Hi Jonas, I'd like us to offer a small tracked robot chassis, sold bare. Growers, contractors and a few university groups keep asking for a strong carrier that they can drive by handheld radio and put their own deck or tool on. They need a flat rim on top, no higher than 400 mm, that takes 100 kg. Plan on 50 a year. I'd like parts and labour to stay under €4,500 each.

It works outdoors on lawns, gravel, mud and concrete, from -20 to 55 °C. About 1 m/s is fast enough. It should climb a 15° grass slope fully laden, stay put when parked there, and turn on the spot on concrete. Two hours of ordinary driving on a charge, please. Customers' tools run on 48 V, so the machine should too, with 1.6 kW of drive power in all. It has to pass a 1.2 m gate and fit a 1.9 m load bed, and our tail lift takes 250 kg empty. Keep ground pressure below 15 kPa laden so lawns survive, leave at least 75 mm under the belly, and let it ride over 30 mm stones and roots with its weight still spread along the tracks.

Two more things. Anyone beside the machine, and the person with the radio, must be able to stop it even if the drive electronics have gone wrong, and a lost radio link must stop it too. And a customer should be able to swap a drive motor in the field without taking a track off.

**Design reasoning**

**What the ground and the gate ask**

I carry an estimate of 215 kg through the sums, so 315 kg or 3,090 N laden. The drawn pieces add up to about 241 kg, so the verdicts at the end go by 341 kg or 3,345 N. On grass I take the resistance as 0.15 of the weight. A 15° slope then needs 3,090 × (0.26 + 0.15) = 1,270 N. The worst wheel load is a kerb under one pair of discs, which can then carry half the laden machine: 1,545 N, taken as 800 N a disc; at 341 kg it is 840 N, for which the nylon must be worked out.

A 148 mm rubber belt with 940 mm on the ground gives 3,090 / (2 × 0.148 × 0.94) = 11 kPa, or 13 kPa if I leave out the open strip down its middle. A belt of about 200 mm would only just pass the gate, and it adds mass and cost for pressure I don't need to lose. The belt is bought: 57 links of 60 mm, with steel cores.

**Two motors nose to nose**

Each track gets its own 800 W brushless motor with a 35:1 planetary reducer and a spring-applied brake, bought as one unit. At 3,000 rpm the sprocket turns at 86 rpm, and twelve teeth of 60 mm make that 1.03 m/s. Rated torque is 80 N·m, so 80 / 0.1146 m = 698 N a track.

I could put one motor at each end of the hull, which would allow a narrower hull. But that breaks up the battery bay, and width isn't short. So both motors lie on one axis at the rear. Each reaches 369 mm in from the wall's outer face, and a 760 mm hull leaves 23 mm between them. A motor must slide 21 mm inward to clear its shaft, so either one can then move forward and come out upward with the track on. Four 14 kg batteries across the front balance the motors.

On concrete at a grip of 0.8, with contact length equal to track spacing, a spot turn takes 0.8 × 3,090 / 4 = 618 N a track, or 71 N·m. Rolling adds about 9 N·m. That uses all of the rated torque; the 160 N·m peak is the reserve.

**Keeping track pull off the gearbox**

In reverse at peak torque, the tight run passes round the idler. It carries 160 / 0.1146 = 1,396 N of pull plus about 200 N left in the slack run, so an idler sees 2 × 1,600 = 3,200 N. I size the sprocket's support for the same load, since a belt tensioned by hand may be set tighter. The reducer shouldn't carry that, so the 25 mm C45 shaft runs in its own flanged housing on two 6305 bearings, 47 mm apart, with the sprocket 40.5 mm beyond the outer one. That bearing takes 3,200 × 87.5 / 47 = 6.0 kN, about half its static rating of 11.6 kN. The shaft bends at 3,200 × 40.5 / 1,534 mm³ = 84 MPa. A short spline with play passes only torque. Housing and motor each have four M8 screws of their own in a 7.94 mm plate behind the wall, so one comes off without the other.

**Wheels that share the stones**

Wheels fixed to the hull would leave much of the weight on whichever one meets a stone. Sprung arms would cure that with twelve arms and springs. I choose three rocking bogies a side, each with two wheels 200 mm apart. A bogie swings 10° each way, which lets one wheel stand 200 × sin 10° = 35 mm above the other. A fork on the bogie meets a key on the pivot axle at each end of the swing.

Each wheel is a pair of discs astride the belt's guide horns. That makes 1,200 discs a year, enough to pay for a mould, so they are glass-filled nylon moulded round an aluminium insert that holds the bearing. Idlers and top rollers come to only 200 a year together, so these are turned from aluminium. One moulded cap closes all 28 hubs.

**Tension by hand**

The idler's axle stands on a steel slide. An M12 screw draws it forward, and two M12 bolts clamp it through slots in the wall. The slide has 10 mm of travel outward and 40 mm inward, to fit the endless belt. A recoil spring would soften a stone caught in the track, but costs room and money; I leave it out and keep the idler axle thick. At the foot of its 30 mm journal, 3,200 N × 54 mm gives 65 MPa. Its 23.8 mm spigot in the slide would see 179 MPa if it carried the load with no help from the collar, about half the yield of S355.

**A hull from sheet and tube**

At 50 a year no press tool or large casting pays. The hull is laser-cut S235 sheet, 2.66 mm in the walls and 1.9 mm in the floor, on sawn tube rails, welded in a jig and powder coated. Cross tubes stand in line with the bogie pivots to take their bending. The top rails and wall edges form the side rims, 47 mm wide. End plates are screwed on. Twenty 8 mm drains serve the floor and the four cross tubes. Threads and ground seats are masked, and the motor plates are tapped after welding.

**Power and stopping**

Driving on grass takes 3,090 × 0.15 × 1.03 = 480 W, or about 13 A at 75% efficiency. Four 58 Ah lead-acid blocks in series, with 70% usable, last about three hours. Lithium would be lighter, but it costs more; whether the tail lift demands it stays open until the mass is settled. Two floor angles hold the blocks' feet, and five small clamps reach 8 mm into their strap notches, so no strap or bar crosses their tops. A link left in a free loop would rise about 40 mm above the rim, where a deck could crush it and start a fire, so all three links between the blocks run at least 20 mm below it.

A 50 A fuse sits on the plus pole, followed by an isolator and a contactor. A key switch, four latching stop buttons and a separate radio stop receiver are in series. Together they feed the contactor coil, the brakes and the gate drivers, so opening any one stops the machine whatever the controller does.

A button on the front plate alone would sit between the track ends, out of reach from the rear, and the belts hide the hull's sides. So a second one is on the rear plate, and one more stands at each belt's outer edge, where nobody reaches over a belt. A bent 4.76 mm plate, 80 mm wide and welded to the wall, carries it over the belt's front end, where 68 mm is free below the rim. Someone leaning on the plate's end with 500 N bends it at 500 × 134 / 302 mm³ = 222 MPa, only 13 MPa under the yield of S235. As the 500 N is a guess, the plate needs a rib or more thickness. The backs of all four buttons and of the key switch are potted, since water could bridge their contacts.

The controller sits on a milled aluminium base under a sand-cast cover. The supply plug differs from the motor plugs in thread, M25 against M24, and in its poles, so it can't go into a motor's socket. Phase cables run inside the hull, below the rim, to a terminal box on each motor. Signal leads have spare length for service.

**Putting it together**

The hull is welded and coated first. Drive housings go in from outside and motors from above, then sprockets, slides, idlers, rollers and bogies. The tracks are levered on with the slides run in, then tensioned. Where the 25 mm guide horns pass over the idler's rim, the lugs rise to 307 mm, under 2 mm below the side buttons' brackets; to be tested. A side button itself reaches down to 305 mm, so it must come off before a track is changed. A socket reaches the front clamp bolt through a window of the idler, and the rear one over the first road wheel. Control box, end plates, side stop buttons and batteries follow, and the fuse is connected last.

**Against the brief**

Met by size: 1,090 mm wide over the hub caps, for a 1,200 mm gate; under 1,650 mm long with the idlers run out and the belt's moulding whiskers counted, for a 1,900 mm bed; rim at 350 mm of 400; 86 mm under the belly, where 75 is asked. Speed is 1.03 m/s, at 48 V and 1.6 kW. Ground pressure is 12 kPa, or 14 without the open strip, against 15. The rim's 100 kg is met on paper: placed in the middle of one top rail, between posts 735 mm apart and with no help from the wall, it gives 981 × 735 / 4 / 1,740 mm³ = 104 MPa, under half the yield; a load test is still due.

The 15° slope isn't shown: 1,370 N against 1,396 N rated is too close for a guessed resistance. The brakes hold 2 × 4 × 35 / 0.1146 = 2,440 N against 870 N. The spot turn needs about 86 N·m, over the 80 N·m rated. How long the motors can exceed their rating, also at 55 °C, must be asked of their maker, and both then tested. Two hours' driving isn't shown either: with 1.5 A for brakes and controls, 58 × 0.7 / 16 A is 2.5 hours, but the blocks give less than 58 Ah at that current. At -20 °C they give about half, which is a miss: the blocks need heating, as larger ones would be too heavy for the tail lift. The heating must be worked out, then tested. Motor exchange with the track on is met on paper, with under 2 mm to spare between the motors, which a welded hull can use up, so the jig must hold the motor plates' distance to within that; to be tested. The stop circuit covers the person with the radio, a lost link and, with a button on each of the four sides, anyone beside the machine. That is met on paper as long as the switchgear stays dry; to be tested on blocks.

Mass is about 241 kg as drawn, with 1.2 kg of side and rear stop buttons and their brackets in it. That leaves 9 kg below the tail lift's limit, and doesn't count the springs, guards, switchgear cover, tool outlet, battery heating and stiffer button plates still to be added. So the 250 kg isn't sure yet: their mass must be worked out, and the first machine must be weighed. If they exceed 9 kg, lighter batteries must make up for it. At the full 250 kg the slope would take 350 × 9.81 × 0.41 = 1,408 N, a little over the rated 1,396 N. The bogies' swing covers 30 mm stones, but track tension limits how freely they rock; to be tested. On hard ground the weight doesn't stay spread, so that need is missed: a wheel on a stone lifts its pivot 30 / 2 = 15 mm, and the rigid hull then lifts other bogies clear. All six pivots need springs, set so that the laden hull rides no lower than on rigid pivots, since the idlers' lugs run only 4.5 mm above hard ground. Travel and cost are to be worked out. At 55 °C the bearing seats in aluminium keep only 5 to 6 µm of nominal grip, and a seat at the loose end of its tolerance may lose it, so the rings are also bonded in with retaining compound, and heat needs a test too. The controller's temperature at 55 °C and the pull needed in mud are still to be worked out.

Cost isn't worked out, so the €4,500 stays open until parts are quoted and labour is timed. Lead-acid blocks, the sheet-and-tube hull, hand tensioning and the shared hub cap serve it.

Some weak spots remain. Without a recoil spring, a jammed stone loads idler and sprocket directly; that load must be worked out for their axles before release. The hull is open, so the switchgear relies on the customer's deck to keep rain off. For outdoor work that is a miss: it must have its own rainproof cover, since water could bridge the stop circuit at the contactor. Nine leads enter there, and how they are sealed while the fuses stay in reach is to be worked out. The belt's lugs pass only 5 mm below rim height at the sprocket, so a deck wider than the hull needs spacers. Fingers could be drawn in under it, so fixed guards must cover the belts there. These will rise above the rim, so the spacers must lift the deck clear of them, within the 400 − 350 = 50 mm that the brief leaves. This protection is missed so far: a flat plate would only move the nip to its own edge, so the guards' ends and sides are to be worked out. They must also keep fingers out of the 21 mm between the lugs and a side stop button. A customer's 48 V tool needs an outlet behind the contactor, with its own fuse, and that is missed too. The drives can draw 40 A of the main fuse's 50 A, which leaves 10 A, or 480 W. Whether the tools need more has to be asked, and the contactor's precharge must be laid out for a tool that is left plugged in.

The model that follows doesn't have the pivot springs, the belt guards, the switchgear's cover, the tool outlet, the battery heating or the stiffer plates for the side buttons yet. All six must be in it before we release the machine.

design.py (build123d, millimetres) builds the pieces and their assembly, and ends with product, the parts list, where each made piece names the folder of its shop programs. Its other words: bodies: what moves as one, the first standing still; joins: how the copies of a body hold; joints: a tree, each at 0 in the pose drawn; stops: copies that meet at the end of a range; couples: gears, screws, belts and cables; rolls: how it runs on the floor; cables: drawn only; order: each copy with the way it comes from, and how far; show: about six seconds of the product at work; along: threaded on before the wire is fixed; carries: the load of its use; yearly: how many are made in a year; spec: the ratings, loads, sizes and flows of such a product; drives: what moves each axis; tools: tool points with their payload; tolerances: datums, sizes and fits that matter, by piece. Part 1 of 4:

FILE: design.py
"""Tracked robot chassis: an open welded hull on two rubber tracks, each driven by a brushless planetary gear motor."""

import math
from functools import cache

from build123d import *


SIDES = (-1, 1)  # left, right; the motor end, +x, is the rear
ON_BASE = (Align.CENTER, Align.CENTER, Align.MIN)
HANGING = (Align.CENTER, Align.CENTER, Align.MAX)

# ---------------------------------------------------------------- hull
HULL_L, HULL_W, HULL_BOTTOM, HULL_TOP = 1450, 760, 86, 350
WALL_T, SKIN_T = 2.66, 1.9  # stock gauges of the side walls, and of floor and end plates
TOP_RAIL_W, TUBE, BOTTOM_RAIL_W, CROSS = 44.45, 25.4, 31.75, 38.1
RAIL_WALL, TUBE_WALL, TUBE_R = 1.6, 2.1, 3
RIVET_NUT_D, RIVET_NUT_HEAD, RIVET_NUT_L = 7, 8, 12  # M5, with a small countersunk head
HULL_H = HULL_TOP - HULL_BOTTOM
FRAME_L = HULL_L - 2 * SKIN_T
WALL_OUT = HULL_W / 2
WALL_IN = WALL_OUT - WALL_T
FLOOR_Z = HULL_BOTTOM + SKIN_T
DECK_Z = FLOOR_Z + CROSS
POST_H = HULL_TOP - TUBE - DECK_Z
TOP_SPAN, BOTTOM_SPAN = 2 * (WALL_IN - TOP_RAIL_W), 2 * (WALL_IN - BOTTOM_RAIL_W)
END_X = (FRAME_L - TUBE) / 2
FRONT_PLATE_ROOM = 1.5  # at each side, where the front plate goes in between the idler slides
PLATE_SCREW_Y = (-318, 0, 318)
PLATE_SCREW_Z = (FLOOR_Z + TUBE / 2, HULL_TOP - TUBE / 2)
DRAIN_D, DRAIN_X, DRAIN_Y = 8, (-680, -425, -270, -88, 40, 520), 339  # a pair in each bay of the floor
TUBE_DRAIN_Y = 325  # each cross tube drains through the floor at both ends
VENT_D, VENT_AT = 4, 10  # at the foot of each post, to let welding gas and water out
MOTOR_PLATE_W, MOTOR_PLATE_T = 150, 7.94
PAD_T, PAD_L, PAD_H, ROLLER_POST_W = 6.35, 186, 80, 50
WELD_HOLE, WELD_SPIGOT = 24, 23.8  # axles sit in these holes for welding
CLEARANCE = {3: 3.4, 4: 4.5, 5: 5.5, 6: 6.6, 8: 9, 10: 11, 12: 13.5}
COARSE = {3: 0.5, 4: 0.7, 5: 0.8, 6: 1, 8: 1.25, 10: 1.5, 12: 1.75, 16: 2}

# ---------------------------------------------------------------- track
TRACK_Y, TRACK_W, PITCH, LINKS = 470, 148, 60, 57
BELT_T, CORD, LUG_H = 11, 5, 15  # the cords lie CORD under the running face
WINDOW_W, CHANNEL_W, CHANNEL_DEPTH = 24, 30, 3
RIDGE, EDGE_W, EDGE_DROP = (12, 6, 4), 18, 2  # the ridge under each lug: foot, crest, height; the belt's thinner edges
FIRST_WINDOW = -23  # along the belt from where it meets the sprocket
LUG = [(-8, 71), (7, 71), (9, 66), (7, 52), (12, 30), (9, 24), (-2, 24), (-4, 36), (-9, 42), (-19, 44), (-20, 52), (-10, 56)]
LUG_MIDDLE, LUG_FLARE, WHISKERS, WHISKER_H = 47, (1.4, 1.1), [(0, 66), (-14, 49)], 11
HORN_Y, HORN_H, HORN_FOOT, HORN_TIP = 23, 25, (26, 18), (10, 9)
CORE_IN, CORE_OUT, FLANK = 5, 9, 20  # each link's steel core is a rack tooth that fills half a pitch at the cords, and the sprocket drives its flank
TRACK_OUT = TRACK_Y - WALL_OUT

# ---------------------------------------------------------------- wheels
WHEEL_D, IDLER_D, ROLLER_D = 150, 225, 90
RIM_W, DISC_GAP, FACE_RECESS = 26, 68, 3
WHEEL_SINK = 0.3  # the loaded road wheels dent the rubber
WHEEL_Z = LUG_H + BELT_T + WHEEL_D / 2 - WHEEL_SINK
BOGIE_X, WHEELBASE, BOGIE_SWING = (-390, -20, 350), 200, 10
WHEEL_X = [x + end * WHEELBASE / 2 for x in BOGIE_X for end in SIDES]
WHEEL_TURN, IDLER_TURN, ROLLER_TURN = (40, 80, 85, 55, 70, 5), 50, 30
IDLER_X, IDLER_Z, ROLLER_X = -723, 143, 62
IDLER_RIM, IDLER_HUB_D, IDLER_BORE, ROLLER_RIM, ROLLER_HUB_D, ROLLER_BORE = 10, 112, 36, 3.5, 36, 28
WHEEL_WINDOW, IDLER_WINDOW = (47, 67, 44, 3), (57, 100, 64, 9)  # three to a disc: inner and outer radius, angle, corner
WHEEL_BEARING = (20, 47, 20.6, 28.6)  # 3204-2RS: bore, outside, width, inner ring; its two rows bear the guide horns' thrust on the rim
SPOOL_BEARING, IDLER_BEARING, RING_CHAMFER = (20, 47, 14, 28.6), (30, 62, 16, 40.3), 1  # 6204-2RS, and 6206-2RS next to the slide
SEAT_GRIP, SEAT_STEP = {47: 0.025, 62: 0.03}, 3.5  # each outer ring is pressed up to a shoulder in aluminium, hence C3 play, and bonded in, since a loose seat may lose its grip at 55 C
SPOOL_FLOAT = 0.5  # a spool's inner bearing stands off its shoulder, so that neither is strained
CAP_SEAT = DISC_GAP / 2 + RIM_W - FACE_RECESS
BEARING_OUT = CAP_SEAT - 3  # from the track's middle
WHEEL_BEARING_IN, SPOOL_BEARING_IN, IDLER_BEARING_IN = (BEARING_OUT - bearing[2] for bearing in (WHEEL_BEARING, SPOOL_BEARING, IDLER_BEARING))
INSERT_D, INSERT_FLOOR, INSERT_GROOVE, GUARD_GAP = 55, 3, (2.5, 0.6), 0.5  # a road wheel's bearing seat; its floor closes in on the axle against mud
INSERT_GROOVE_AT = (38, 50)  # nylon fills both grooves and the knurl between them
MOULD_WALL, RIM_T, RIB_T, RIB_PITCH, DRAFT = 3.5, 3.6, 2.6, 30, 1
CAP_D, CAP_T, CAP_BOSS_D, CAP_H, CAP_WALL = 80, 3.5, 52, 18, 3
CAP_SCREW_R, CAP_SCREWS, CAP_PILOT, CAP_PILOT_DEPTH, CAP_HOLE, CAP_THREAD = 33.5, 3, 3.4, 15, 4.6, 11
AXLE_D, JOURNAL_D, AXLE_THREAD, AXLE_PITCH, THREAD_L = 28, 20.01, 16, 1.5, 13  # the journal is 20 k6
IDLER_COLLAR_D, IDLER_JOURNAL_D, IDLER_FILLET = 40, 29.99, 1  # 30 h6 under the standing ring of the 6206
LAND, RELIEF, RELIEF_W, NUT_DRAW = 1.2, 1.2, 2.5, 0.2  # journals end NUT_DRAW inside the ring that the nut clamps
AXLE_WASHER = (17, 28, 2.5)  # ISO 7092, as wide as the inner ring
SPACER_D, SPACER_BORE = 25.4, 21.18

# ---------------------------------------------------------------- bogies
PIVOT_Z = FLOOR_Z + CROSS / 2
AXLE_DROP = PIVOT_Z - WHEEL_Z
BAR_T, BAR_GAP, BAR_END_R, BAR_MID_R, WELD_PLAY = 4.76, 24, 19.5, 22.5, 0.3
BOSS_D, BOSS_L = 34, 48
BUSH, BUSH_GRIP = (20, 23, 21.5, 30, 1.5), 0.045  # flanged bush: bore, outside (s7), length, flange, its thickness
PIVOT_D, PIVOT_JOURNAL, PIVOT_THREAD, PIVOT_THREAD_L, END_PLAY = 34, 19.9, 14, 21, 0.2  # a fine thread round the grease bore; its nut is tightened to 50 N m
NIPPLE_THREAD, NIPPLE_DEPTH, GREASE_HOLE = 6, 8, 3  # grease goes down the axle into the room between the bushes
PIVOT_SEAL = (BUSH[3], 2)  # an O-ring round each bush's flange
PIVOT_WASHER = (15, 44, 3)  # ISO 7093
PIVOT_SEAT = BOSS_L / 2 + BUSH[4] + END_PLAY  # shoulder and washer, each side of the track's middle
KEY_T, KEY_NOSE, KEY_TOP, FORK_ROOT, FORK_W = 9.53, 26, 56, 23, (84, 48)  # stop of the bogie

# ---------------------------------------------------------------- tensioner
SLIDE_W, SLIDE_T, SLIDE_NOSE, SLIDE_TAIL, SLIDE_BELOW = 88.9, 15.875, 34, 164, 28
CLAMP_X, CLAMP_UP = (66, 146), 38  # a socket reaches the front bolt through a window of the idler, and the rear one over the road wheel
TENSION_OUT, TENSION_IN = 10, 40
CLAMP_BAR, CLAMP_WASHER = (112, 25.4, 15.875), (13, 25.4, 3.4)
LUG_W, LUG_L, BLOCK_L, LUG_GAP = 25.4, 28, 32, 28
DRAW_L, DRAW_WASHER, BOLT_HOLE, DRAW_PLAY = 120, (13, 24, 2.5), 12.5, 0.3
PAD_X = -(FRAME_L / 2 - TUBE) + PAD_L / 2
DRAW_Y, DRAW_Z = WALL_OUT + LUG_W / 2, IDLER_Z - SLIDE_BELOW + SLIDE_W + BLOCK_L / 2

# ---------------------------------------------------------------- drive; lengths run outward from the side wall
DRIVE_X, DRIVE_Z, TEETH = 614, 208, 12
PITCH_R = TEETH * PITCH / (2 * math.pi)
SPROCKET_T, TOOTH_TIP_R, TOOTH_TIP_W = 9.53, 121, 11
FLANK_R, TOOTH_PLAY = (108, 116), 1  # the involute part of a tooth, and its play to each core
SPROCKET_BOLT_R, SPROCKET_BOLTS = 52, 6
DRIVE_BEARING = (25, 62, 17, 36.6)  # 6305-2RS
SEAL, SLEEVE_BORE = (32, 47, 7), 25.02
MOUNT = -(WALL_T + MOTOR_PLATE_T)  # the reducer's face
HOUSING_FLANGE_D, HOUSING_FLANGE_T, HOUSING_D, HOUSING_L, HOUSING_SPIGOT, HOUSING_THROAT = 120, 10, 74, 68, 74, 44
MOUNT_BOLT_R, MOTOR_BOLT_PITCH = 50, 116  # housing and gear motor each have four screws of their own in the motor plate
INNER_BEARING, OUTER_BEARING = -6, 41  # as far apart as reducer, seal and hub allow
BEARING_END = OUTER_BEARING + DRIVE_BEARING[2]
SHAFT_SEAT, SHAFT_D, COLLAR_D, SHAFT_IN, SHAFT_THREAD_L = 25.01, 24.98, 32, -27.5, 24
SPLINE_MODULE, SPLINE_TEETH, SPLINE_L, SPLINE_PLAY = 1, 23, 10, 0.15  # short teeth with play, which float in the reducer's output
NECK_D, NECK_R = 20.2, 2  # the hob runs out here
HUB_START, HUB_D, HUB_FLANGE_D, HUB_FLANGE_T = 70, 50, 124, 11
HUB_FACE, HUB_END = TRACK_OUT - SPROCKET_T / 2, TRACK_OUT + 6
KEY = (8, 7, 25, 4)  # DIN 6885 B, which bears from end to end: width, height, length, depth in the shaft
KEYWAY_TOP, KEY_SEAT_W = 15.8, 7.96  # the key's seat in the shaft is P9
KEY_AT = (HUB_START + HUB_END) / 2
END_WASHER_D = 40

# ---------------------------------------------------------------- gear motor; lengths run inward from the reducer's face
REDUCER_D, MOTOR_D, BRAKE_D = 116, 136, 124
REDUCER_FLANGE, REDUCER_FLANGE_T = 140, 12
RING_AT, ADAPTER_AT, MOTOR_AT, END_CAP_AT, BRAKE_AT, BRAKE_END = 64, 106, 154, 284, 298, 358
MODULE, RING_TEETH, SUN_TEETH, PLANETS = 1.25, 72, (12, 18), 3  # first and second stage
PLANET_TEETH = [(RING_TEETH - sun) // 2 for sun in SUN_TEETH]
STAGE_RATIO = [1 + RING_TEETH / sun for sun in SUN_TEETH]
ORBIT_R = [MODULE * (sun + planet) / 2 for sun, planet in zip(SUN_TEETH, PLANET_TEETH)]
STAGE_AT, STAGE_W, PLANET_PIN = (93, 65), (12, 20), 12
RATIO = STAGE_RATIO[0] * STAGE_RATIO[1]
STATOR_D, ROTOR_D, STACK_AT, STACK_L, SLOTS, MOTOR_SHAFT = 120, 62, 194, 50, 12, 17
MOTOR_BEARING, OUTPUT_BEARING = (17, 40, 12), (40, 68, 15)  # 6203 and 6008 inside the bought unit; each is one ring with play on its shaft
TERMINAL, TERMINAL_AT, TERMINAL_PITCH, MOTOR_FLAT = (52, 36, 24), 212, 16, 66.5
OUTLET_AT, OUTLET_PLATE, OUTLET_HOLE, GROMMET = END_CAP_AT - 14, (56, 22, 2), 8, (5.5, 13, 5)  # where the phase leads leave the motor
MOTOR_RPM, RATED_NM, PEAK_NM = 3000, 80, 160  # 2.55 N m x 35 x 0.9, and twice that

# ---------------------------------------------------------------- batteries
BATTERY, BATTERY_X, MAT_T = (223, 150, 177), -553, 6
STRAP_NOTCH = (40, 10, 12)  # in the middle of both long top edges of a block: length, width, depth
FOAM_T, FOAM_GAP = 20, 18  # the sheets wedge the blocks between the bottom rails
WEDGE_T, WEDGE_H = 36, 60  # and these wedge their tops between the side walls
BATTERY_PITCH = BATTERY[1] + FOAM_GAP
BATTERY_Y = [(k - 1.5) * BATTERY_PITCH for k in range(4)]
BATTERY_Z = FLOOR_Z + MAT_T
POLE_X, POLE_Y, POLE_SINK, RING_LUG_T, LUG_REACH = 92, 54, 9, 1.5, 19
POLE_Z = BATTERY_Z + BATTERY[2] - POLE_SINK
ANGLE, ANGLE_T, BATTERY_ROOM = 25.4, 3, 2.5  # the angles that keep the batteries in place, and the room from each to a block
TIE_BAR, TIE_THREAD, TIE_DRILL, SILL_DRAIN = 12.7, 12, 16, 5  # a sill and a post of square bar on each side of every block; water passes the sill's ends
HOLD_W, HOLD_SQUEEZE, HOLD_PLAY = 34, 1.2, 0.5  # a clamp on each post presses a rubber pad into the strap notches; the pad's play round the post
GAP_Y = [(k - 2) * BATTERY_PITCH for k in range(len(BATTERY_Y) + 1)]
SILL_L, SILL_TOP = BATTERY[0] + 2 * (BATTERY_ROOM - SILL_DRAIN), FLOOR_Z + TIE_BAR
HOLD_Z = BATTERY_Z + BATTERY[2] - STRAP_NOTCH[2] + MAT_T - HOLD_SQUEEZE
TIE_H = HOLD_Z - SILL_TOP
FOAM_L, FOAM_H = (BATTERY[0] - STRAP_NOTCH[0]) / 2, BATTERY_Z + BATTERY[2] - SILL_TOP
FOAM_X = [BATTERY_X + end * (BATTERY[0] - FOAM_L) / 2 for end in SIDES]  # sheets and wedges stand before and behind the clamps

# ---------------------------------------------------------------- control box
BOX_X, BASE, COVER = -88, (152, 240, 25), (122, 240, 93)
BASE_SCREW = (68, 105)
BASE_FLOOR, BASE_CBORE, BASE_POCKETS, BASE_POCKET, BASE_RIB = 10, (9.5, 6), 4, (26, 232, 8.5), 4
COVER_WALL, COVER_R, COVER_SCREW, COVER_BOSS_D, COVER_THREAD, COVER_FILLET = 4, 6, (50, 109), 15, 11, 3
GASKET_W, GASKET_T, SHIM = 6, 1.5, (4.1, 8, 1.2)  # four shim rings stop the squeeze at a fifth
BASE_TOP = DECK_Z + BASE[2]
COVER_Z = BASE_TOP + SHIM[2]
SOCKET_X, SOCKET_Z, POWER_Y, SUPPLY_Y, SIGNAL_Y, AERIAL, BREATHER = 58, 53, (-70, 0), 70, (-36, 34), (8, 105), (-30, 7)
POWER_THREAD, SUPPLY_THREAD, SIGNAL_THREAD, ROOF_THREAD = (24, 1.5), (25, 1.5), (12, 1), (6, 0.75)
SOCKET_WALL, SOCKET_WALL_FROM, ROOF_WALL, SPOT_RIM, SPOT_DEPTH = 9, (20, 35), 5, 5, 1.6  # thicker walls for the threads, and a spot face round each
SEAL_CORD, SEAL_GROOVE = 1.5, (1, 2, 1.15)  # the O-ring under each socket; its groove: land, width, depth
BEARER_X = [BOX_X + end * BASE_SCREW[0] for end in SIDES]
CROSS_X = [x for x in BOGIE_X if x not in BEARER_X]
BOARD, BOARD_LIFT, BOARD_THREAD = (196, 104, 1.6), 3, 6.5  # it lies across the hull
BOARD_HOLES = [(x, y) for x in (-93, 0, 93) for y in (-46, 46)]
CHANNEL_X, PHASE_PITCH, TERMINAL_Y, SUPPLY_X = 56, 23, -43, 11
BOARD_TERMINAL, BOARD_LUG_T, PIN_PITCH, PIN_HOLE = (10.5, 10.5, 6.5), 1, 4.435, 1.85  # M4 solder terminals with nine pins
PHASE_X = [[side * CHANNEL_X + (k - 1) * PHASE_PITCH for k in range(3)] for side in SIDES]
TERMINAL_X = (*PHASE_X[0], *PHASE_X[1], -SUPPLY_X, SUPPLY_X)
HALL_PLUG, RADIO_PLUG, STOP_PLUG = (66, 45), (-22, 45), (91, 29)
THERMAL_PAD, THERMAL_PAD_Y = (184, 22, 3.5), -25
BOARD_Z = BASE_TOP + BOARD_LIFT

# ---------------------------------------------------------------- switchgear
GEAR_PLATE, GEAR_PLATE_AT = (240, 140, 6.35), (-273, -272)
RELAY_AT, BRANCH_AT, CONTACTOR_AT, EARTH_AT = (-50, -18), (-50, -53), (40, -10), (-50, 42)
FUSE_FEET, CONTACTOR_FEET, EARTH_FEET = 76, 62, 36
HOOD_H, HOOD_WALL, HOOD_NOTCH = 16, 1.5, (8, 12.5)
GEAR_Z = DECK_Z + GEAR_PLATE[2]
PANEL_HOLE, STOP_AT, KEY_SWITCH_AT, CHARGE_AT, ISOLATOR_AT = 22.5, (-110, 300), (-40, 225), (40, 225), (-290, 225)  # y and z on the front plate
PANEL_AT = (STOP_AT, KEY_SWITCH_AT, CHARGE_AT, ISOLATOR_AT)
REAR_STOP_AT, SIDE_STOP_X, SIDE_STOP_DOWN = (0, 300), -676, 25  # the side stop buttons stand over the belts' front ends, that far below the rim
STOP_REACH = TRACK_OUT + TRACK_W / 2 - 30  # from the wall; the button's head ends at the belt's outer edge
STOP_BRACKET, WALL_GROMMET, GROMMET_Z = (80, 42, 5), (7, 10, 15, 4), 312  # width, drop, bend; bore, hole, flange, its height
MAIN_FUSE, MAIN_FUSE_OUT, MAIN_FUSE_UP = (24, 30, 40), 24, 6  # it hangs from the plus pole, in front of the block

# ---------------------------------------------------------------- what lies loose in the hull
REMOTE, REMOTE_AT, REMOTE_DECK = (150, 144, 136), (-618, -216), 84
REMOTE_STOP = (-30, 28)  # x and z of the stop button on the transmitter's far side
CHARGER, CHARGER_AT = (192, 110, 62), (184, 172)
BAG, BAG_AT = (210, 104, 76), (205, 285)


# ================================================================ helpers
def polar(r, angle):
    return (r * math.cos(math.radians(angle)), r * math.sin(math.radians(angle)))


def turned(*outline):
    """A half section of (radius, z) points, to revolve about Z."""
    with BuildSketch(Plane.XZ) as half:
        Polygon(*outline, align=None)
    return half.sketch


def tube_section(w, h, wall):
    with BuildSketch(Plane.YZ) as section:
        RectangleRounded(w, h, TUBE_R)
        RectangleRounded(w - 2 * wall, h - 2 * wall, TUBE_R - wall, mode=Mode.SUBTRACT)
    return section.sketch


def ring(bore, outside, length):
    with BuildPart() as p:
        Cylinder(outside / 2, length, align=ON_BASE)
        Hole(bore / 2)
    return p.part


def o_ring(bore, cord):
    with BuildPart() as p:
        Torus((bore + cord) / 2, cord / 2)
    return p.part


def involute(r, pitch_r):
    """How far round, in radians, a 20 degree flank has gone at radius r."""
    angle = math.acos(min(pitch_r * math.cos(math.radians(FLANK)) / r, 1))
    return math.tan(angle) - angle


def tooth_angle(r, pitch_r, thickness):
    """Half the angle that an involute tooth takes at radius r."""
    return math.degrees(thickness / (2 * pitch_r) + involute(pitch_r, pitch_r) - involute(r, pitch_r))


def gear_outline(teeth, thin=0.12, tip=1.0, root=1.25, module=MODULE):
    """Involute teeth, the first on X; a negative thin gives the gaps of a ring gear."""
    pitch_r = module * teeth / 2
    base_r, tip_r, root_r = pitch_r * math.cos(math.radians(FLANK)), pitch_r + tip * module, pitch_r - root * module
    radii = (root_r, max(base_r, root_r + 0.6), pitch_r + 0.3, tip_r)
    with BuildSketch() as gear:
        Polygon(*[polar(r, 360 * k / teeth + flank * tooth_angle(r, pitch_r, math.pi * module / 2 - thin)) for k in range(teeth) for flank in SIDES for r in radii[::-flank]], align=None)
    return gear.sketch


def outward(side, x, y, z):
    """Z points out of that side of the hull, Y up."""
    return Plane((x, side * y, z), x_dir=(-side, 0, 0), z_dir=(0, side, 0)).location


def lengthwise(side, x, y, z):
    """Z points out of that side of the hull, X to the rear."""
    return Plane((x, side * y, z), x_dir=(1, 0, 0), z_dir=(0, side, 0)).location


def upright(side, inner, thickness, x=0, z=0):
    """A plate whose sketch lies in the hull's x and z, with its inner face that far from the middle."""
    return Plane.XZ.location * Pos(x, z, inner if side < 0 else -inner - thickness)


def endwise(end, x, y, z):
    """Z points out of that end of the hull, Y up."""
    return Plane((x, y, z), x_dir=(0, end, 0), z_dir=(end, 0, 0)).location


FLIP = Rot(0, 180, 0)

# ================================================================ the track's path
# The belt runs round these circles (x, z, radius of its running face), clockwise as seen from the left.
LOOP = [(DRIVE_X, DRIVE_Z, PITCH_R - CORD), *[(x, WHEEL_Z + WHEEL_SINK, WHEEL_D / 2) for x in (WHEEL_X[-1], WHEEL_X[0])], (IDLER_X, IDLER_Z, IDLER_D / 2)]


def tangent(a, b):
    """The direction of the outward normal, and the length, of the straight run from circle a to circle b."""
    dx, dz, dr = b[0] - a[0], b[1] - a[1], a[2] - b[2]
    return math.degrees(math.atan2(dz, dx) + math.acos(dr / math.hypot(dx, dz))), math.sqrt(dx * dx + dz * dz - dr * dr)


RUNS = [tangent(a, b) for a, b in zip(LOOP, LOOP[1:] + LOOP[:1])]
WRAPS = [(RUNS[k - 1][0] - RUNS[k][0]) % 360 for k in range(len(LOOP))]
LOOP_L = sum(math.radians(wrap) * (circle[2] + CORD) + run[1] for circle, wrap, run in zip(LOOP, WRAPS, RUNS))
TOP_NORMAL = RUNS[-1][0]
ROLLER_Z = DRIVE_Z + (LOOP[0][2] - ROLLER_D / 2 - (ROLLER_X - DRIVE_X) * math.cos(math.radians(TOP_NORMAL))) / math.sin(math.radians(TOP_NORMAL))
SPROCKET_TURN = TOP_NORMAL - math.degrees(FIRST_WINDOW / PITCH_R)


def on_circle(circle, out, angle):
    return Vector(circle[:2]) + Vector(polar(circle[2] + out, angle))


def belt_outline(out):
    """The loop, that far outside the running face."""
    with BuildSketch(Plane.XZ) as loop:
        with BuildLine():
            for k, circle in enumerate(LOOP):
                start, end = RUNS[k - 1][0], RUNS[k][0]
                ThreePointArc(*(on_circle(circle, out, angle) for angle in (start, start - WRAPS[k] / 2, end)))
                Line(on_circle(circle, out, end), on_circle(LOOP[(k + 1) % len(LOOP)], out, end))
        make_face()
    return loop.sketch


def station(along):
    """A plane on the running face, that far along the cords: X along the belt, Z out through the tread."""
    along %= LOOP_L
    for k, circle in enumerate(LOOP):
        arc = math.radians(WRAPS[k]) * (circle[2] + CORD)
        if along <= arc + RUNS[k][1]:
            angle = RUNS[k - 1][0] - WRAPS[k] * min(along / arc, 1)
            way, normal = Vector(polar(1, angle - 90)), Vector(polar(1, angle))
            at = on_circle(circle, 0, angle) + way * max(along - arc, 0)
            return Plane((at.X, 0, at.Y), x_dir=(way.X, 0, way.Y), z_dir=(normal.X, 0, normal.Y))
        along -= arc + RUNS[k][1]


def tread_lug(whiskers):
    with BuildPart() as p:
        with BuildSketch(Plane.XY.offset(CORD)):
            Polygon(*[(u * LUG_FLARE[0], LUG_MIDDLE + (v - LUG_MIDDLE) * LUG_FLARE[1]) for u, v in LUG[::-1]], align=None)
        with BuildSketch(Plane.XY.offset(BELT_T + LUG_H)):
            Polygon(*LUG[::-1], align=None)
        loft(ruled=True)
        with BuildSketch(Plane.XZ.offset(-CHANNEL_W / 2 - 1)):
            Polygon((-RIDGE[0] / 2, CORD + 2), (RIDGE[0] / 2, CORD + 2), (RIDGE[1] / 2, BELT_T + RIDGE[2]), (-RIDGE[1] / 2, BELT_T + RIDGE[2]), align=None)
        extrude(amount=CHANNEL_W / 2 + 1 - LUG_MIDDLE)
        if whiskers:
            with BuildSketch(Plane.XY.offset(BELT_T + LUG_H)):
                with Locations(*WHISKERS):
                    RegularPolygon(1.3, 3)
            extrude(amount=WHISKER_H)
    return p.part


def core_half(z):
    """Half the length of a link's core, that far outside the running face."""
    return PITCH / 4 + (z - CORD) * math.tan(math.radians(FLANK))


CORE = [(core_half(-CORE_IN) - 1, -CORE_IN), (core_half(1.5 - CORE_IN), 1.5 - CORE_IN), (core_half(CORE_OUT - 2), CORE_OUT - 2), (core_half(CORE_OUT - 2) - 2, CORE_OUT)]


def link_core():
    """Two guide horns and the drive bar between them."""
    with BuildPart() as p:
        for side in SIDES:
            for z, size in ((2, HORN_FOOT), (-HORN_H, HORN_TIP)):
                with BuildSketch(Plane.XY.offset(z)):
                    with Locations((0, side * HORN_Y)):
                        Rectangle(*size)
            loft(ruled=True)
        with BuildSketch(Plane.XZ):
            Polygon(*CORE, *[(-u, z) for u, z in CORE[::-1]], align=None)
        extrude(amount=HORN_Y, both=True)
    return p.part


@cache
def make_track():
    step = LOOP_L / LINKS
    links = [station(FIRST_WINDOW + (k + 0.5) * step) for k in range(LINKS)]
    lugs, core = {new: tread_lug(new) for new in (True, False)}, link_core()
    with BuildPart() as p:
        extrude(belt_outline(BELT_T) - belt_outline(0), amount=TRACK_W / 2, both=True)
        extrude(belt_outline(BELT_T + 1) - belt_outline(BELT_T - CHANNEL_DEPTH), amount=CHANNEL_W / 2, both=True, mode=Mode.SUBTRACT)
        for side in SIDES:
            extrude(Pos(0, side * TRACK_W / 2) * (belt_outline(BELT_T + 1) - belt_outline(BELT_T - EDGE_DROP)), amount=EDGE_W, both=True, mode=Mode.SUBTRACT)
        with Locations(*[(x, side * (DISC_GAP + RIM_W) / 2, WHEEL_Z) for x in WHEEL_X for side in SIDES]):
            Cylinder(WHEEL_D / 2, RIM_W, rotation=(90, 0, 0), mode=Mode.SUBTRACT)
        # only the cores cross the middle strip, and the windows lie between them
        extrude(belt_outline(BELT_T + 1) - belt_outline(-1), amount=WINDOW_W / 2, both=True, mode=Mode.SUBTRACT)
        add([link * core for link in links])
        # moulding whiskers stand on the lugs that are off the ground
        add([link * Rot(0, 0, turn) * lugs[link.z_dir.Z > -0.6] for link in links for turn in (0, 180)])
        split(bisect_by=Plane.XY, keep=Keep.TOP)
    return p.part


# ================================================================ hull
def clamp_slots():
    """Middles of the two slots in which the idler slide's bolts travel."""
    return [(IDLER_X + x + (TENSION_IN - TENSION_OUT) / 2, IDLER_Z + CLAMP_UP) for x in CLAMP_X]


HOUSING_BOLTS = [polar(MOUNT_BOLT_R, angle) for angle in range(45, 360, 90)]
MOTOR_BOLTS = [(a * MOTOR_BOLT_PITCH / 2, b * MOTOR_BOLT_PITCH / 2) for a in SIDES for b in SIDES]


def drive_opening(screw_hole):
    with BuildSketch() as holes:
        Circle(HOUSING_SPIGOT / 2 + 0.3)
        with Locations(*HOUSING_BOLTS, *MOTOR_BOLTS):
            Circle(screw_hole / 2)
    return holes.sketch


def clamp_slot():
    with BuildSketch() as slot:
        SlotOverall(TENSION_IN + TENSION_OUT + 12.2, 12.6)
    return slot.sketch


@cache
def make_side_wall():
    with BuildPart() as p:
        with BuildSketch():
            with Locations((0, HULL_BOTTOM + HULL_H / 2)):
                Rectangle(FRAME_L, HULL_H)
            with Locations(*[(x, PIVOT_Z) for x in BOGIE_X], (ROLLER_X, ROLLER_Z)):
                Circle(WELD_HOLE / 2 + 0.1, mode=Mode.SUBTRACT)
            with Locations((DRIVE_X, DRIVE_Z)):
                add(drive_opening(CLEARANCE[8] + 0.5), mode=Mode.SUBTRACT)
            with Locations((SIDE_STOP_X, GROMMET_Z)):
                Circle(WALL_GROMMET[1] / 2, mode=Mode.SUBTRACT)
            with Locations(*clamp_slots()):
                add(clamp_slot(), mode=Mode.SUBTRACT)
        extrude(amount=WALL_T)
    return p.part


@cache
def make_floor():
    with BuildPart() as p:
        with BuildSketch():
            Rectangle(FRAME_L, 2 * WALL_IN)
            with Locations(*[(x, side * y) for row, y in ((DRAIN_X, DRAIN_Y), (CROSS_X + BEARER_X, TUBE_DRAIN_Y)) for x in row for side in SIDES]):
                Circle(DRAIN_D / 2, mode=Mode.SUBTRACT)
        extrude(amount=SKIN_T)
    return p.part


def end_plate(width, switches=()):
    with BuildPart() as p:
        with BuildSketch():
            with Locations((0, HULL_BOTTOM + HULL_H / 2)):
                RectangleRounded(width, HULL_H, 2)
            with Locations(*[(y, z) for y in PLATE_SCREW_Y for z in PLATE_SCREW_Z]):
                Circle(3.2, mode=Mode.SUBTRACT)
            for y, z in switches:
                with Locations((-y, z)):
                    Circle(PANEL_HOLE / 2, mode=Mode.SUBTRACT)
        extrude(amount=SKIN_T)
    return p.part


@cache
def make_rear_plate():
    return end_plate(HULL_W, (REAR_STOP_AT,))


@cache
def make_front_plate():
    return end_plate(HULL_W - 2 * FRONT_PLATE_ROOM, PANEL_AT)


@cache
def make_top_rail():
    with BuildPart() as p:
        extrude(tube_section(TOP_RAIL_W, TUBE, RAIL_WALL), amount=FRAME_L / 2, both=True)
    return p.part


@cache
def make_bottom_rail():
    with BuildPart() as p:
        extrude(tube_section(BOTTOM_RAIL_W, CROSS, RAIL_WALL), amount=FRAME_L / 2, both=True)
        with BuildSketch(Plane.XZ):
            with Locations(*[(x, 0) for x in BOGIE_X]):
                Circle(WELD_HOLE / 2)
        extrude(amount=BOTTOM_RAIL_W, both=True, mode=Mode.SUBTRACT)
    return p.part


def drilled_tube(size, length, holes=(), drains=()):
    """A square tube along X with holes for rivet nuts in its upper wall, and drains in its lower."""
    with BuildPart() as p:
        extrude(tube_section(size, size, TUBE_WALL), amount=length / 2, both=True)
        for x in holes:
            with Locations((x, 0, size / 2)):
                CounterSinkHole(RIVET_NUT_D / 2, RIVET_NUT_HEAD / 2, size / 2, 90)
        for x in drains:
            with Locations((x, 0, 0)):
                Cylinder(DRAIN_D / 2, size, align=HANGING, mode=Mode.SUBTRACT)
    return p.part


@cache
def make_top_end_tube():
    return drilled_tube(TUBE, TOP_SPAN, PLATE_SCREW_Y)


@cache
def make_bottom_end_tube():
    return drilled_tube(TUBE, BOTTOM_SPAN, PLATE_SCREW_Y)


@cache
def make_cross_member():
    return drilled_tube(CROSS, BOTTOM_SPAN, drains=(-TUBE_DRAIN_Y, TUBE_DRAIN_Y))


@cache
def make_box_bearer():
    """A cross member under the control box."""
    return drilled_tube(CROSS, BOTTOM_SPAN, (-BASE_SCREW[1], BASE_SCREW[1]), (-TUBE_DRAIN_Y, TUBE_DRAIN_Y))


@cache
def make_corner_post():
    with BuildPart() as p:
        extrude(tube_section(TUBE, TUBE, TUBE_WALL), amount=POST_H / 2, both=True)
        with Locations((VENT_AT - POST_H / 2, 0, TUBE / 2)):
            Hole(VENT_D / 2, TUBE / 2)
    return p.part


@cache
def make_battery_stop():
    with BuildPart() as p:
        with BuildSketch(Plane.YZ):
            Rectangle(ANGLE, ANGLE_T, align=Align.MIN)
            Rectangle(ANGLE_T, ANGLE, align=Align.MIN)
        extrude(amount=TOP_SPAN / 2, both=True)
    return p.part


@cache
def make_battery_sill():
    with BuildPart() as p:
        Box(SILL_L, TIE_BAR, TIE_BAR, align=ON_BASE)
    return p.part


@cache
def make_battery_post():
    with BuildPart() as p:
        Box(TIE_BAR, TIE_BAR, TIE_H, align=ON_BASE)
        with Locations((0, 0, TIE_H)):
            Hole(6 / 2, TIE_THREAD)
            Hole((6 - COARSE[6]) / 2, TIE_DRILL)
    return p.part


@cache
def make_motor_plate():
    with BuildPart() as p:
        with BuildSketch():
            with Locations((0, DECK_Z + POST_H / 2 - DRIVE_Z)):
                RectangleRounded(MOTOR_PLATE_W, POST_H, 3)
            add(drive_opening(8), mode=Mode.SUBTRACT)
        extrude(amount=MOTOR_PLATE_T)
    return p.part


@cache
def make_tension_pad():
    with BuildPart() as p:
        with BuildSketch():
            with Locations((0, PAD_H / 2)):
                RectangleRounded(PAD_L, PAD_H, 3)
            with Locations(*[(x - PAD_X, z - DECK_Z) for x, z in clamp_slots()]):
                add(clamp_slot(), mode=Mode.SUBTRACT)
        extrude(amount=PAD_T)
    return p.part


@cache
def make_roller_post():
    with BuildPart() as p:
        with BuildSketch():
            with Locations((0, POST_H / 2)):
                RectangleRounded(ROLLER_POST_W, POST_H, 3)
            with Locations((0, ROLLER_Z - DECK_Z)):
                Circle(WELD_HOLE / 2 + 0.1, mode=Mode.SUBTRACT)
        extrude(amount=PAD_T)
    return p.part


GEAR_HOLES = [(x + end * feet / 2, y) for (x, y), feet in ((RELAY_AT, FUSE_FEET), (BRANCH_AT, FUSE_FEET), (CONTACTOR_AT, CONTACTOR_FEET), (EARTH_AT, EARTH_FEET)) for end in SIDES]


@cache
def make_switchgear_plate():
    with BuildPart() as p:
        with BuildSketch():
            RectangleRounded(*GEAR_PLATE[:2], 5)
        extrude(amount=GEAR_PLATE[2])
        with Locations(*GEAR_HOLES):
            Hole(5 / 2)
    return p.part


@cache
def make_stop_bracket():
    """A plate over the belt, bent down at its end to carry a stop button; Y is up, and Z points out of the hull."""
    width, drop, bend = STOP_BRACKET
    with BuildPart() as p:
        with BuildSketch(Plane.YZ) as section:
            Polygon((-BAR_T, 0), (0, 0), (0, STOP_REACH), (-drop, STOP_REACH), (-drop, STOP_REACH - BAR_T), (-BAR_T, STOP_REACH - BAR_T), align=None)
            for corner, r in (((0, STOP_REACH), bend + BAR_T), ((-BAR_T, STOP_REACH - BAR_T), bend)):
                fillet([v for v in section.vertices() if math.dist((v.X, v.Y), corner) < 0.1], r)
        extrude(amount=width / 2, both=True)
        with Locations((0, -SIDE_STOP_DOWN, STOP_REACH)):
            Hole(PANEL_HOLE / 2, 2 * BAR_T)
    return p.part


@cache
def make_tension_lug():
    with BuildPart() as p:
        Box(LUG_W, LUG_L, LUG_W, align=ON_BASE)
        Hole(BOLT_HOLE / 2)
    return p.part


@cache
def make_tension_nut_block():
    with BuildPart() as p:
        Box(LUG_W, BLOCK_L, LUG_W, align=ON_BASE)
        Hole(12 / 2)
    return p.part


# ================================================================ axles and bogies
def threaded_end(shoulder, d=AXLE_THREAD, length=THREAD_L):
    """From a journal's end up to the axis: a land that centres the washer, the relief, the thread."""
    r, land, end = d / 2, shoulder + LAND, shoulder + length
    return [(r, shoulder), (r, land), (r - RELIEF, land), (r - RELIEF, land + RELIEF_W), (r, land + RELIEF_W), (r, end - RELIEF), (r - RELIEF, end), (0, end)]


def journal(d, start, end):
    return [(d / 2, start), (d / 2, end - 0.6), (d / 2 - 0.6, end)]


def stub_outline(root, spigot, d, shoulder, journal_d, end, *thread):
    """A stub axle with z = 0 in the track's middle: spigot, shoulder, journal, thread."""
    r = WELD_SPIGOT / 2
    return [(0, root - spigot), (r - 0.5, root - spigot), (r, root - spigot + 0.5), (r, root), (d / 2, root), (d / 2, shoulder), *journal(journal_d, shoulder, end), *threaded_end(end, *thread)]


PIVOT_AXLE = stub_outline(-TRACK_OUT, WALL_T + BOTTOM_RAIL_W - 0.3, PIVOT_D, -PIVOT_SEAT, PIVOT_JOURNAL, PIVOT_SEAT, PIVOT_THREAD, PIVOT_THREAD_L)
ROLLER_AXLE = stub_outline(-TRACK_OUT, WALL_T + PAD_T + 6, AXLE_D, -BEARING_OUT, JOURNAL_D, BEARING_OUT - NUT_DRAW)
IDLER_AXLE = stub_outline(SLIDE_T - TRACK_OUT, SLIDE_T - 3, IDLER_COLLAR_D, -BEARING_OUT, JOURNAL_D, BEARING_OUT - NUT_DRAW)
IDLER_AXLE[6:7] = [(IDLER_JOURNAL_D / 2, -BEARING_OUT), (IDLER_JOURNAL_D / 2, -IDLER_BEARING_IN), (AXLE_D / 2, 4 - IDLER_BEARING_IN), (AXLE_D / 2, SPOOL_BEARING_IN), (JOURNAL_D / 2, SPOOL_BEARING_IN)]
AXLE_END = [(AXLE_D / 2, WHEEL_BEARING_IN), *journal(JOURNAL_D, WHEEL_BEARING_IN, BEARING_OUT - NUT_DRAW), *threaded_end(BEARING_OUT - NUT_DRAW)]
PIVOT_END = PIVOT_AXLE[-1][1]


def revolved(outline):
    with BuildPart() as p:
        revolve(turned(*outline), Axis.Z)
    return p.part


def circles(builder, d):
    return builder.edges().filter_by(GeomType.CIRCLE).filter_by(lambda edge: math.isclose(edge.radius, d / 2))


@cache
def make_pivot_axle():
    with BuildPart() as p:
        revolve(turned(*PIVOT_AXLE), Axis.Z)
        with Locations((0, 0, PIVOT_END)):
            Hole(NIPPLE_THREAD / 2, NIPPLE_DEPTH)
            Hole((NIPPLE_THREAD - COARSE[NIPPLE_THREAD]) / 2, PIVOT_END + 2)
        with Locations(Rot(0, 90, 0)):
            Cylinder(GREASE_HOLE / 2, PIVOT_JOURNAL, align=ON_BASE, mode=Mode.SUBTRACT)
    return p.part


@cache
def make_roller_axle():
    return revolved(ROLLER_AXLE)


@cache
def make_idler_axle():
    with BuildPart() as p:
        revolve(turned(*IDLER_AXLE), Axis.Z)
        fillet(circles(p, IDLER_JOURNAL_D).sort_by(Axis.Z)[0], IDLER_FILLET)
    return p.part


@cache
def make_wheel_axle():
    return revolved([(r, -z) for r, z in AXLE_END[::-1]] + AXLE_END)


@cache
def make_stop_key():
    heel, nose = TRACK_OUT - PIVOT_SEAT - 8, TRACK_OUT - BAR_GAP / 2 + 2
    with BuildPart() as p:
        with BuildSketch():
            Polygon((0, PIVOT_D / 2), (heel, PIVOT_D / 2), (heel + 6, KEY_NOSE), (nose, KEY_NOSE), (nose, KEY_TOP), (0, KEY_TOP), align=None)
        extrude(amount=KEY_T)
    return p.part


def bogie_bar(fork):
    axles = [(end * WHEELBASE / 2, -AXLE_DROP) for end in SIDES]
    with BuildPart() as p:
        with BuildSketch():
            with Locations(*axles):
                Circle(BAR_END_R)
            Polygon(*[(x, y - BAR_END_R) for x, y in axles], (axles[1][0], BAR_END_R - AXLE_DROP), (BAR_MID_R, BAR_MID_R), (-BAR_MID_R, BAR_MID_R), (axles[0][0], BAR_END_R - AXLE_DROP), align=None)
            if fork:  # its flanks lie on the stop key at each end of the swing
                Polygon((-FORK_W[0] / 2, BAR_END_R - 2), (FORK_W[0] / 2, BAR_END_R - 2), (FORK_W[1] / 2, KEY_TOP - 2), (-FORK_W[1] / 2, KEY_TOP - 2), align=None)
                flank = [Vector(KEY_T / 2, v).rotate(Axis.Z, -BOGIE_SWING) for v in (FORK_ROOT, KEY_TOP + 5)]
                Polygon(*[(v.X, v.Y) for v in flank], *[(-v.X, v.Y) for v in flank[::-1]], align=None, mode=Mode.SUBTRACT)
            Circle((BOSS_D + WELD_PLAY) / 2, mode=Mode.SUBTRACT)
            with Locations(*axles):
                Circle((AXLE_D + WELD_PLAY) / 2, mode=Mode.SUBTRACT)
        extrude(amount=BAR_T)
    return p.part


@cache
def make_bogie_bar():
    return bogie_bar(fork=False)


@cache
def make_bogie_fork():
    return bogie_bar(fork=True)


@cache
def make_bogie_boss():
    with BuildPart() as p:
        Cylinder(BOSS_D / 2, BOSS_L)
        Hole(BUSH[1] / 2)
        chamfer(p.edges().filter_by(GeomType.CIRCLE), 0.5)
    return p.part


@cache
def make_idler_slide():
    with BuildPart() as p:
        with Locations((-SLIDE_NOSE, -SLIDE_BELOW)):
            Box(SLIDE_NOSE + SLIDE_TAIL, SLIDE_W, SLIDE_T, align=Align.MIN)
        Hole(WELD_HOLE / 2)
        with Locations(*[(x, CLAMP_UP) for x in CLAMP_X]):
            Hole(BOLT_HOLE / 2)
    return p.part


@cache
def make_clamp_bar():
    """The nut of both clamp bolts, behind the tension pad, so that they are worked from outside."""
    with BuildPart() as p:
        with Locations((sum(CLAMP_X) / 2, 0)):
            Box(*CLAMP_BAR, align=HANGING)
        with Locations(*[(x, 0) for x in CLAMP_X]):
            Hole(12 / 2)
    return p.part


# ================================================================ wheels; z = 0 is the track's middle
def window_outline(inner_r, outer_r, angle, corner):
    with BuildSketch() as window:
        with BuildLine():
            inner, outer = (CenterArc((0, 0), r, -angle / 2, angle) for r in (inner_r, outer_r))
            Line(inner @ 0, outer @ 0)
            Line(inner @ 1, outer @ 1)
        make_face()
        fillet(window.vertices(), corner)
    return window.sketch


def seat_outline(bearing, floor, bore):
    """A bearing seat from its mouth to the bore behind it; the shoulder touches the outer ring only."""
    seat, shoulder = (bearing[1] - SEAT_GRIP[bearing[1]]) / 2, bearing[1] / 2 - SEAT_STEP
    return [(seat + 0.6, CAP_SEAT), (seat, CAP_SEAT - 0.6), (seat, floor), (shoulder, floor), (shoulder, floor - 1), (bore / 2, floor - 1)]


INSERT_BORE, INSERT_BACK = AXLE_D + 2 * GUARD_GAP, WHEEL_BEARING_IN - INSERT_FLOOR
INSERT_SEAT = seat_outline(WHEEL_BEARING, WHEEL_BEARING_IN, INSERT_BORE)


@cache
def make_wheel_insert():
    r, (width, depth) = INSERT_D / 2, INSERT_GROOVE
    with BuildPart() as p:
        revolve(turned((INSERT_BORE / 2, INSERT_BACK), (r, INSERT_BACK), (r, CAP_SEAT), *INSERT_SEAT), Axis.Z)
        for z in INSERT_GROOVE_AT:
            revolve(turned((r - depth, z), (r, z), (r, z + width), (r - depth, z + width)), Axis.Z, mode=Mode.SUBTRACT)
    return p.part

@cache
def make_road_wheel():
    """One of the twin discs, moulded round its insert. The mould parts at the rim's outer edge."""
    back, front, r, lean = DISC_GAP / 2, DISC_GAP / 2 + RIM_W, WHEEL_D / 2, math.tan(math.radians(DRAFT))
    web, bore, hub = CAP_SEAT - MOULD_WALL, INSERT_D / 2 - INSERT_GROOVE[1], INSERT_D / 2 + MOULD_WALL - 0.3
    depth, boss, sector = web - back, CAP_PILOT_DEPTH - 1, 360 // CAP_SCREWS
    with BuildPart() as p:
        revolve(turned((bore, back), (hub, back), (hub + depth * lean, web), (r - RIM_T, web), (r - RIM_T + depth * lean, back), (r - 1.2, back), (r - 0.6 * RIM_W * lean, back + 1),
                       (r, front - 1), (r - 1, front), (r - RIM_T, front), (r - RIM_T - 0.5, CAP_SEAT), (bore, CAP_SEAT)), Axis.Z)
        add(make_wheel_insert(), mode=Mode.SUBTRACT)
        with BuildSketch(Plane.XY.offset(web)):  # ribs behind the web, between the windows
            for start in range(RIB_PITCH, sector, RIB_PITCH):
                with PolarLocations((hub + r - RIM_T) / 2, CAP_SCREWS, start):
                    Rectangle(r - RIM_T - hub + 3, RIB_T)
        extrude(amount=0.5 - depth, taper=DRAFT)
        with Locations((0, 0, web)):
            with PolarLocations(CAP_SCREW_R, CAP_SCREWS):
                Cone(4, 4 + boss * lean, boss, align=HANGING)
        with Locations((0, 0, CAP_SEAT)):
            with PolarLocations(CAP_SCREW_R, CAP_SCREWS):
                Cone(CAP_PILOT / 2 - 0.1, CAP_PILOT / 2 + 0.05, CAP_PILOT_DEPTH, align=HANGING, mode=Mode.SUBTRACT)
        with BuildSketch(Plane.XY.offset(CAP_SEAT)):
            with PolarLocations(0, CAP_SCREWS):
                add(window_outline(*WHEEL_WINDOW))
        extrude(amount=-MOULD_WALL, taper=2 * DRAFT, mode=Mode.SUBTRACT)
    return p.part


@cache
def make_hub_cap():
    """Its flange lies on z = 0; the lip under it keeps the bearing's outer ring in."""
    r, lip, inside = CAP_BOSS_D / 2, CAP_SEAT - BEARING_OUT - 0.2, WHEEL_BEARING[1] / 2 - 0.25 - CAP_WALL
    with BuildPart() as p:
        revolve(turned((0, CAP_H), (0, CAP_H - CAP_WALL), (inside - 1.5, CAP_H - CAP_WALL), (inside - 0.5, CAP_H - CAP_WALL - 1), (inside, -lip), (inside + CAP_WALL - 0.3, -lip),
                       (inside + CAP_WALL, 0), (CAP_D / 2, 0), (CAP_D / 2 - 0.05, CAP_T - 0.6), (CAP_D / 2 - 0.7, CAP_T), (r, CAP_T), (r - 1, CAP_T + 1), (r - 1.5, CAP_H - 1.5), (r - 3, CAP_H)), Axis.Z)
        with PolarLocations(CAP_SCREW_R, CAP_SCREWS):
            Hole(CAP_HOLE / 2)
    return p.part


def spool_halves(d, rim, hub_d, bore, inner_bearing):
    """The outlines of the outer and the inner disc of an idler or top roller, each from its hub round to its bore."""
    r, back, front = d / 2, DISC_GAP / 2, DISC_GAP / 2 + RIM_W
    return [[(hub_d / 2, back), (r - 1.5, back), (r, back + 1.5), (r, front - 1), (r - 1, front), (r - rim, front), (r - rim, CAP_SEAT), *seat_outline(bearing, BEARING_OUT - bearing[2] - play, bore)]
            for bearing, play in ((SPOOL_BEARING, 0), (inner_bearing, SPOOL_FLOAT))]


IDLER_HALVES = spool_halves(IDLER_D, IDLER_RIM, IDLER_HUB_D, IDLER_BORE, IDLER_BEARING)
ROLLER_HALVES = spool_halves(ROLLER_D, ROLLER_RIM, ROLLER_HUB_D, ROLLER_BORE, SPOOL_BEARING)
CAP_HOLES = [polar(CAP_SCREW_R, 360 * k / CAP_SCREWS) for k in range(CAP_SCREWS)]


def spool(outer, inner):
    with BuildPart() as p:
        revolve(turned(*outer, *[(r, -z) for r, z in inner[::-1]]), Axis.Z)
        with Locations(*[(x, y, CAP_SEAT) for x, y in CAP_HOLES]):
            Hole(4 / 2, CAP_THREAD)
            Hole((4 - COARSE[4]) / 2, CAP_PILOT_DEPTH)
    return p.part


@cache
def make_idler():
    with BuildPart() as p:
        add(spool(*IDLER_HALVES))
        with BuildSketch():
            with PolarLocations(0, CAP_SCREWS):
                add(window_outline(*IDLER_WINDOW))
        extrude(amount=CAP_SEAT, both=True, mode=Mode.SUBTRACT)
    return p.part


@cache
def make_top_roller():
    return spool(*ROLLER_HALVES)


@cache
def make_bearing_spacer():
    with BuildPart() as p:
        Cylinder(SPACER_D / 2, 2 * SPOOL_BEARING_IN)
        Hole(SPACER_BORE / 2)
    return p.part


# ================================================================ final drive; z = 0 is the side wall's outer face
def housing_outline():
    seat, spigot, flange, barrel, back = DRIVE_BEARING[1] / 2, HOUSING_SPIGOT / 2, HOUSING_FLANGE_D / 2, HOUSING_D / 2, MOUNT + 0.6
    return [(seat + 0.6, back), (spigot - 0.6, back), (spigot, back + 0.6), (spigot, 0), (flange - 0.5, 0), (flange, 0.5), (flange, HOUSING_FLANGE_T - 1), (flange - 1, HOUSING_FLANGE_T),
            (barrel + 2, HOUSING_FLANGE_T), (barrel, HOUSING_FLANGE_T + 2), (barrel, HOUSING_L - 1), (barrel - 1, HOUSING_L), (SEAL[1] / 2 + 0.6, HOUSING_L), (SEAL[1] / 2, HOUSING_L - 0.6),
            (SEAL[1] / 2, HOUSING_L - SEAL[2]), (HOUSING_THROAT / 2, HOUSING_L - SEAL[2]), (HOUSING_THROAT / 2, BEARING_END), (seat, BEARING_END), (seat, back + 0.6)]


@cache
def make_drive_housing():
    with BuildPart() as p:
        revolve(turned(*housing_outline()), Axis.Z)
        with Locations(*HOUSING_BOLTS):
            Hole(CLEARANCE[8] / 2)
    return p.part


SHAFT_END, COLLAR_START = HUB_END - 0.5, INNER_BEARING + DRIVE_BEARING[2]


SPLINE_D, SPLINE_END, NECK_END = SPLINE_MODULE * (SPLINE_TEETH + 2) - 0.1, SHAFT_IN + SPLINE_L, INNER_BEARING - 0.5


def shaft_outline():
    """Without its neck."""
    r, seat, tip = SHAFT_D / 2, SHAFT_SEAT / 2, SPLINE_D / 2
    return [(0, SHAFT_IN), (tip - 1, SHAFT_IN), (tip, SHAFT_IN + 1), (tip, NECK_END), (seat, INNER_BEARING), (seat, COLLAR_START), (COLLAR_D / 2, COLLAR_START), (COLLAR_D / 2, OUTER_BEARING),
            (seat, OUTER_BEARING), (seat, BEARING_END - 1), (r, BEARING_END), (r, SHAFT_END - 1), (r - 1, SHAFT_END), (0, SHAFT_END)]


@cache
def make_drive_shaft():
    with BuildPart() as p:
        revolve(turned(*shaft_outline()), Axis.Z)
        with BuildSketch(Plane.XZ):
            with Locations((NECK_D / 2, SPLINE_END)):
                RectangleRounded(COLLAR_D, NECK_END - SPLINE_END, NECK_R, align=Align.MIN)
        revolve(axis=Axis.Z, mode=Mode.SUBTRACT)
        with BuildSketch(Plane.XY.offset(SHAFT_IN)):
            Circle(COLLAR_D / 2)
            add(gear_outline(SPLINE_TEETH, SPLINE_PLAY, module=SPLINE_MODULE), mode=Mode.SUBTRACT)
        extrude(amount=SPLINE_L + NECK_R, mode=Mode.SUBTRACT)
        with BuildSketch(Plane.YZ.offset(12.5 - KEY[3])):
            with Locations((0, (HUB_START + SHAFT_END) / 2)):
                SlotCenterToCenter(SHAFT_END - HUB_START, KEY_SEAT_W, rotation=90)  # open at the shaft's end; sleeve and end washer shut the key in
        extrude(amount=KEY[1], mode=Mode.SUBTRACT)
        with Locations((0, 0, SHAFT_END)):
            Hole(10 / 2, SHAFT_THREAD_L)
            Hole((10 - COARSE[10]) / 2, SHAFT_THREAD_L + 4)
    return p.part


@cache
def make_seal_sleeve():
    with BuildPart() as p:
        Cylinder(SEAL[0] / 2, HUB_START - BEARING_END, align=ON_BASE)
        chamfer(p.edges().filter_by(GeomType.CIRCLE), 0.6)
        Hole(SLEEVE_BORE / 2)
    return p.part


def hub_outline():
    r, flange, back, bore = HUB_D / 2, HUB_FLANGE_D / 2, HUB_FACE - HUB_FLANGE_T, DRIVE_BEARING[0] / 2
    return [(bore + 0.5, HUB_START), (r - 1, HUB_START), (r, HUB_START + 1), (r, back - 2), (r + 2, back), (flange - 1, back), (flange, back + 1), (flange, HUB_FACE - 0.5), (flange - 0.5, HUB_FACE),
            (r, HUB_FACE), (r, HUB_END - 1), (r - 1, HUB_END), (bore + 0.5, HUB_END), (bore, HUB_END - 0.5), (bore, HUB_START + 0.5)]


@cache
def make_sprocket_hub():
    with BuildPart() as p:
        revolve(turned(*hub_outline()), Axis.Z)
        Box(KEYWAY_TOP, KEY[0], 2 * HUB_END, align=(Align.MIN, Align.CENTER, Align.MIN), mode=Mode.SUBTRACT)
        with PolarLocations(SPROCKET_BOLT_R, SPROCKET_BOLTS):
            Hole(8 / 2)
    return p.part


@cache
def make_sprocket():
    """Each core lies on the root circle between two teeth, and an involute flank drives it; the tooth's point leads it in."""
    step, root_r = 360 / TEETH, PITCH_R - CORD - CORE_IN
    flank = [(r, tooth_angle(r, PITCH_R, PITCH / 2 - 2 * TOOTH_PLAY)) for r in (FLANK_R[0], sum(FLANK_R) / 2, FLANK_R[1])]
    half = [(root_r, flank[0][1]), *flank, (TOOTH_TIP_R, math.degrees(TOOTH_TIP_W / 2 / TOOTH_TIP_R))]
    with BuildPart() as p:
        with BuildSketch():
            with BuildLine():
                for k in range(TEETH):
                    rising, falling, following = ([polar(r, tooth * step + side * angle) for r, angle in half] for tooth, side in ((k, -1), (k, 1), (k + 1, -1)))
                    Line(*rising[:2])
                    ThreePointArc(*rising[1:4])
                    Polyline(*rising[3:], *falling[:2:-1])
                    ThreePointArc(*falling[3:0:-1])
                    Line(*falling[1::-1])
                    ThreePointArc(falling[0], polar(root_r, (k + 0.5) * step), following[0])
            make_face()
            Circle(HUB_D / 2 + 0.15, mode=Mode.SUBTRACT)
            with PolarLocations(SPROCKET_BOLT_R, SPROCKET_BOLTS):
                Circle(9.6 / 2, mode=Mode.SUBTRACT)
        extrude(amount=SPROCKET_T)
    return p.part


@cache
def make_end_washer():
    return ring(CLEARANCE[10], END_WASHER_D, BAR_T)


# ================================================================ control box
def cover_draft(z):
    return z * math.tan(math.radians(DRAFT))
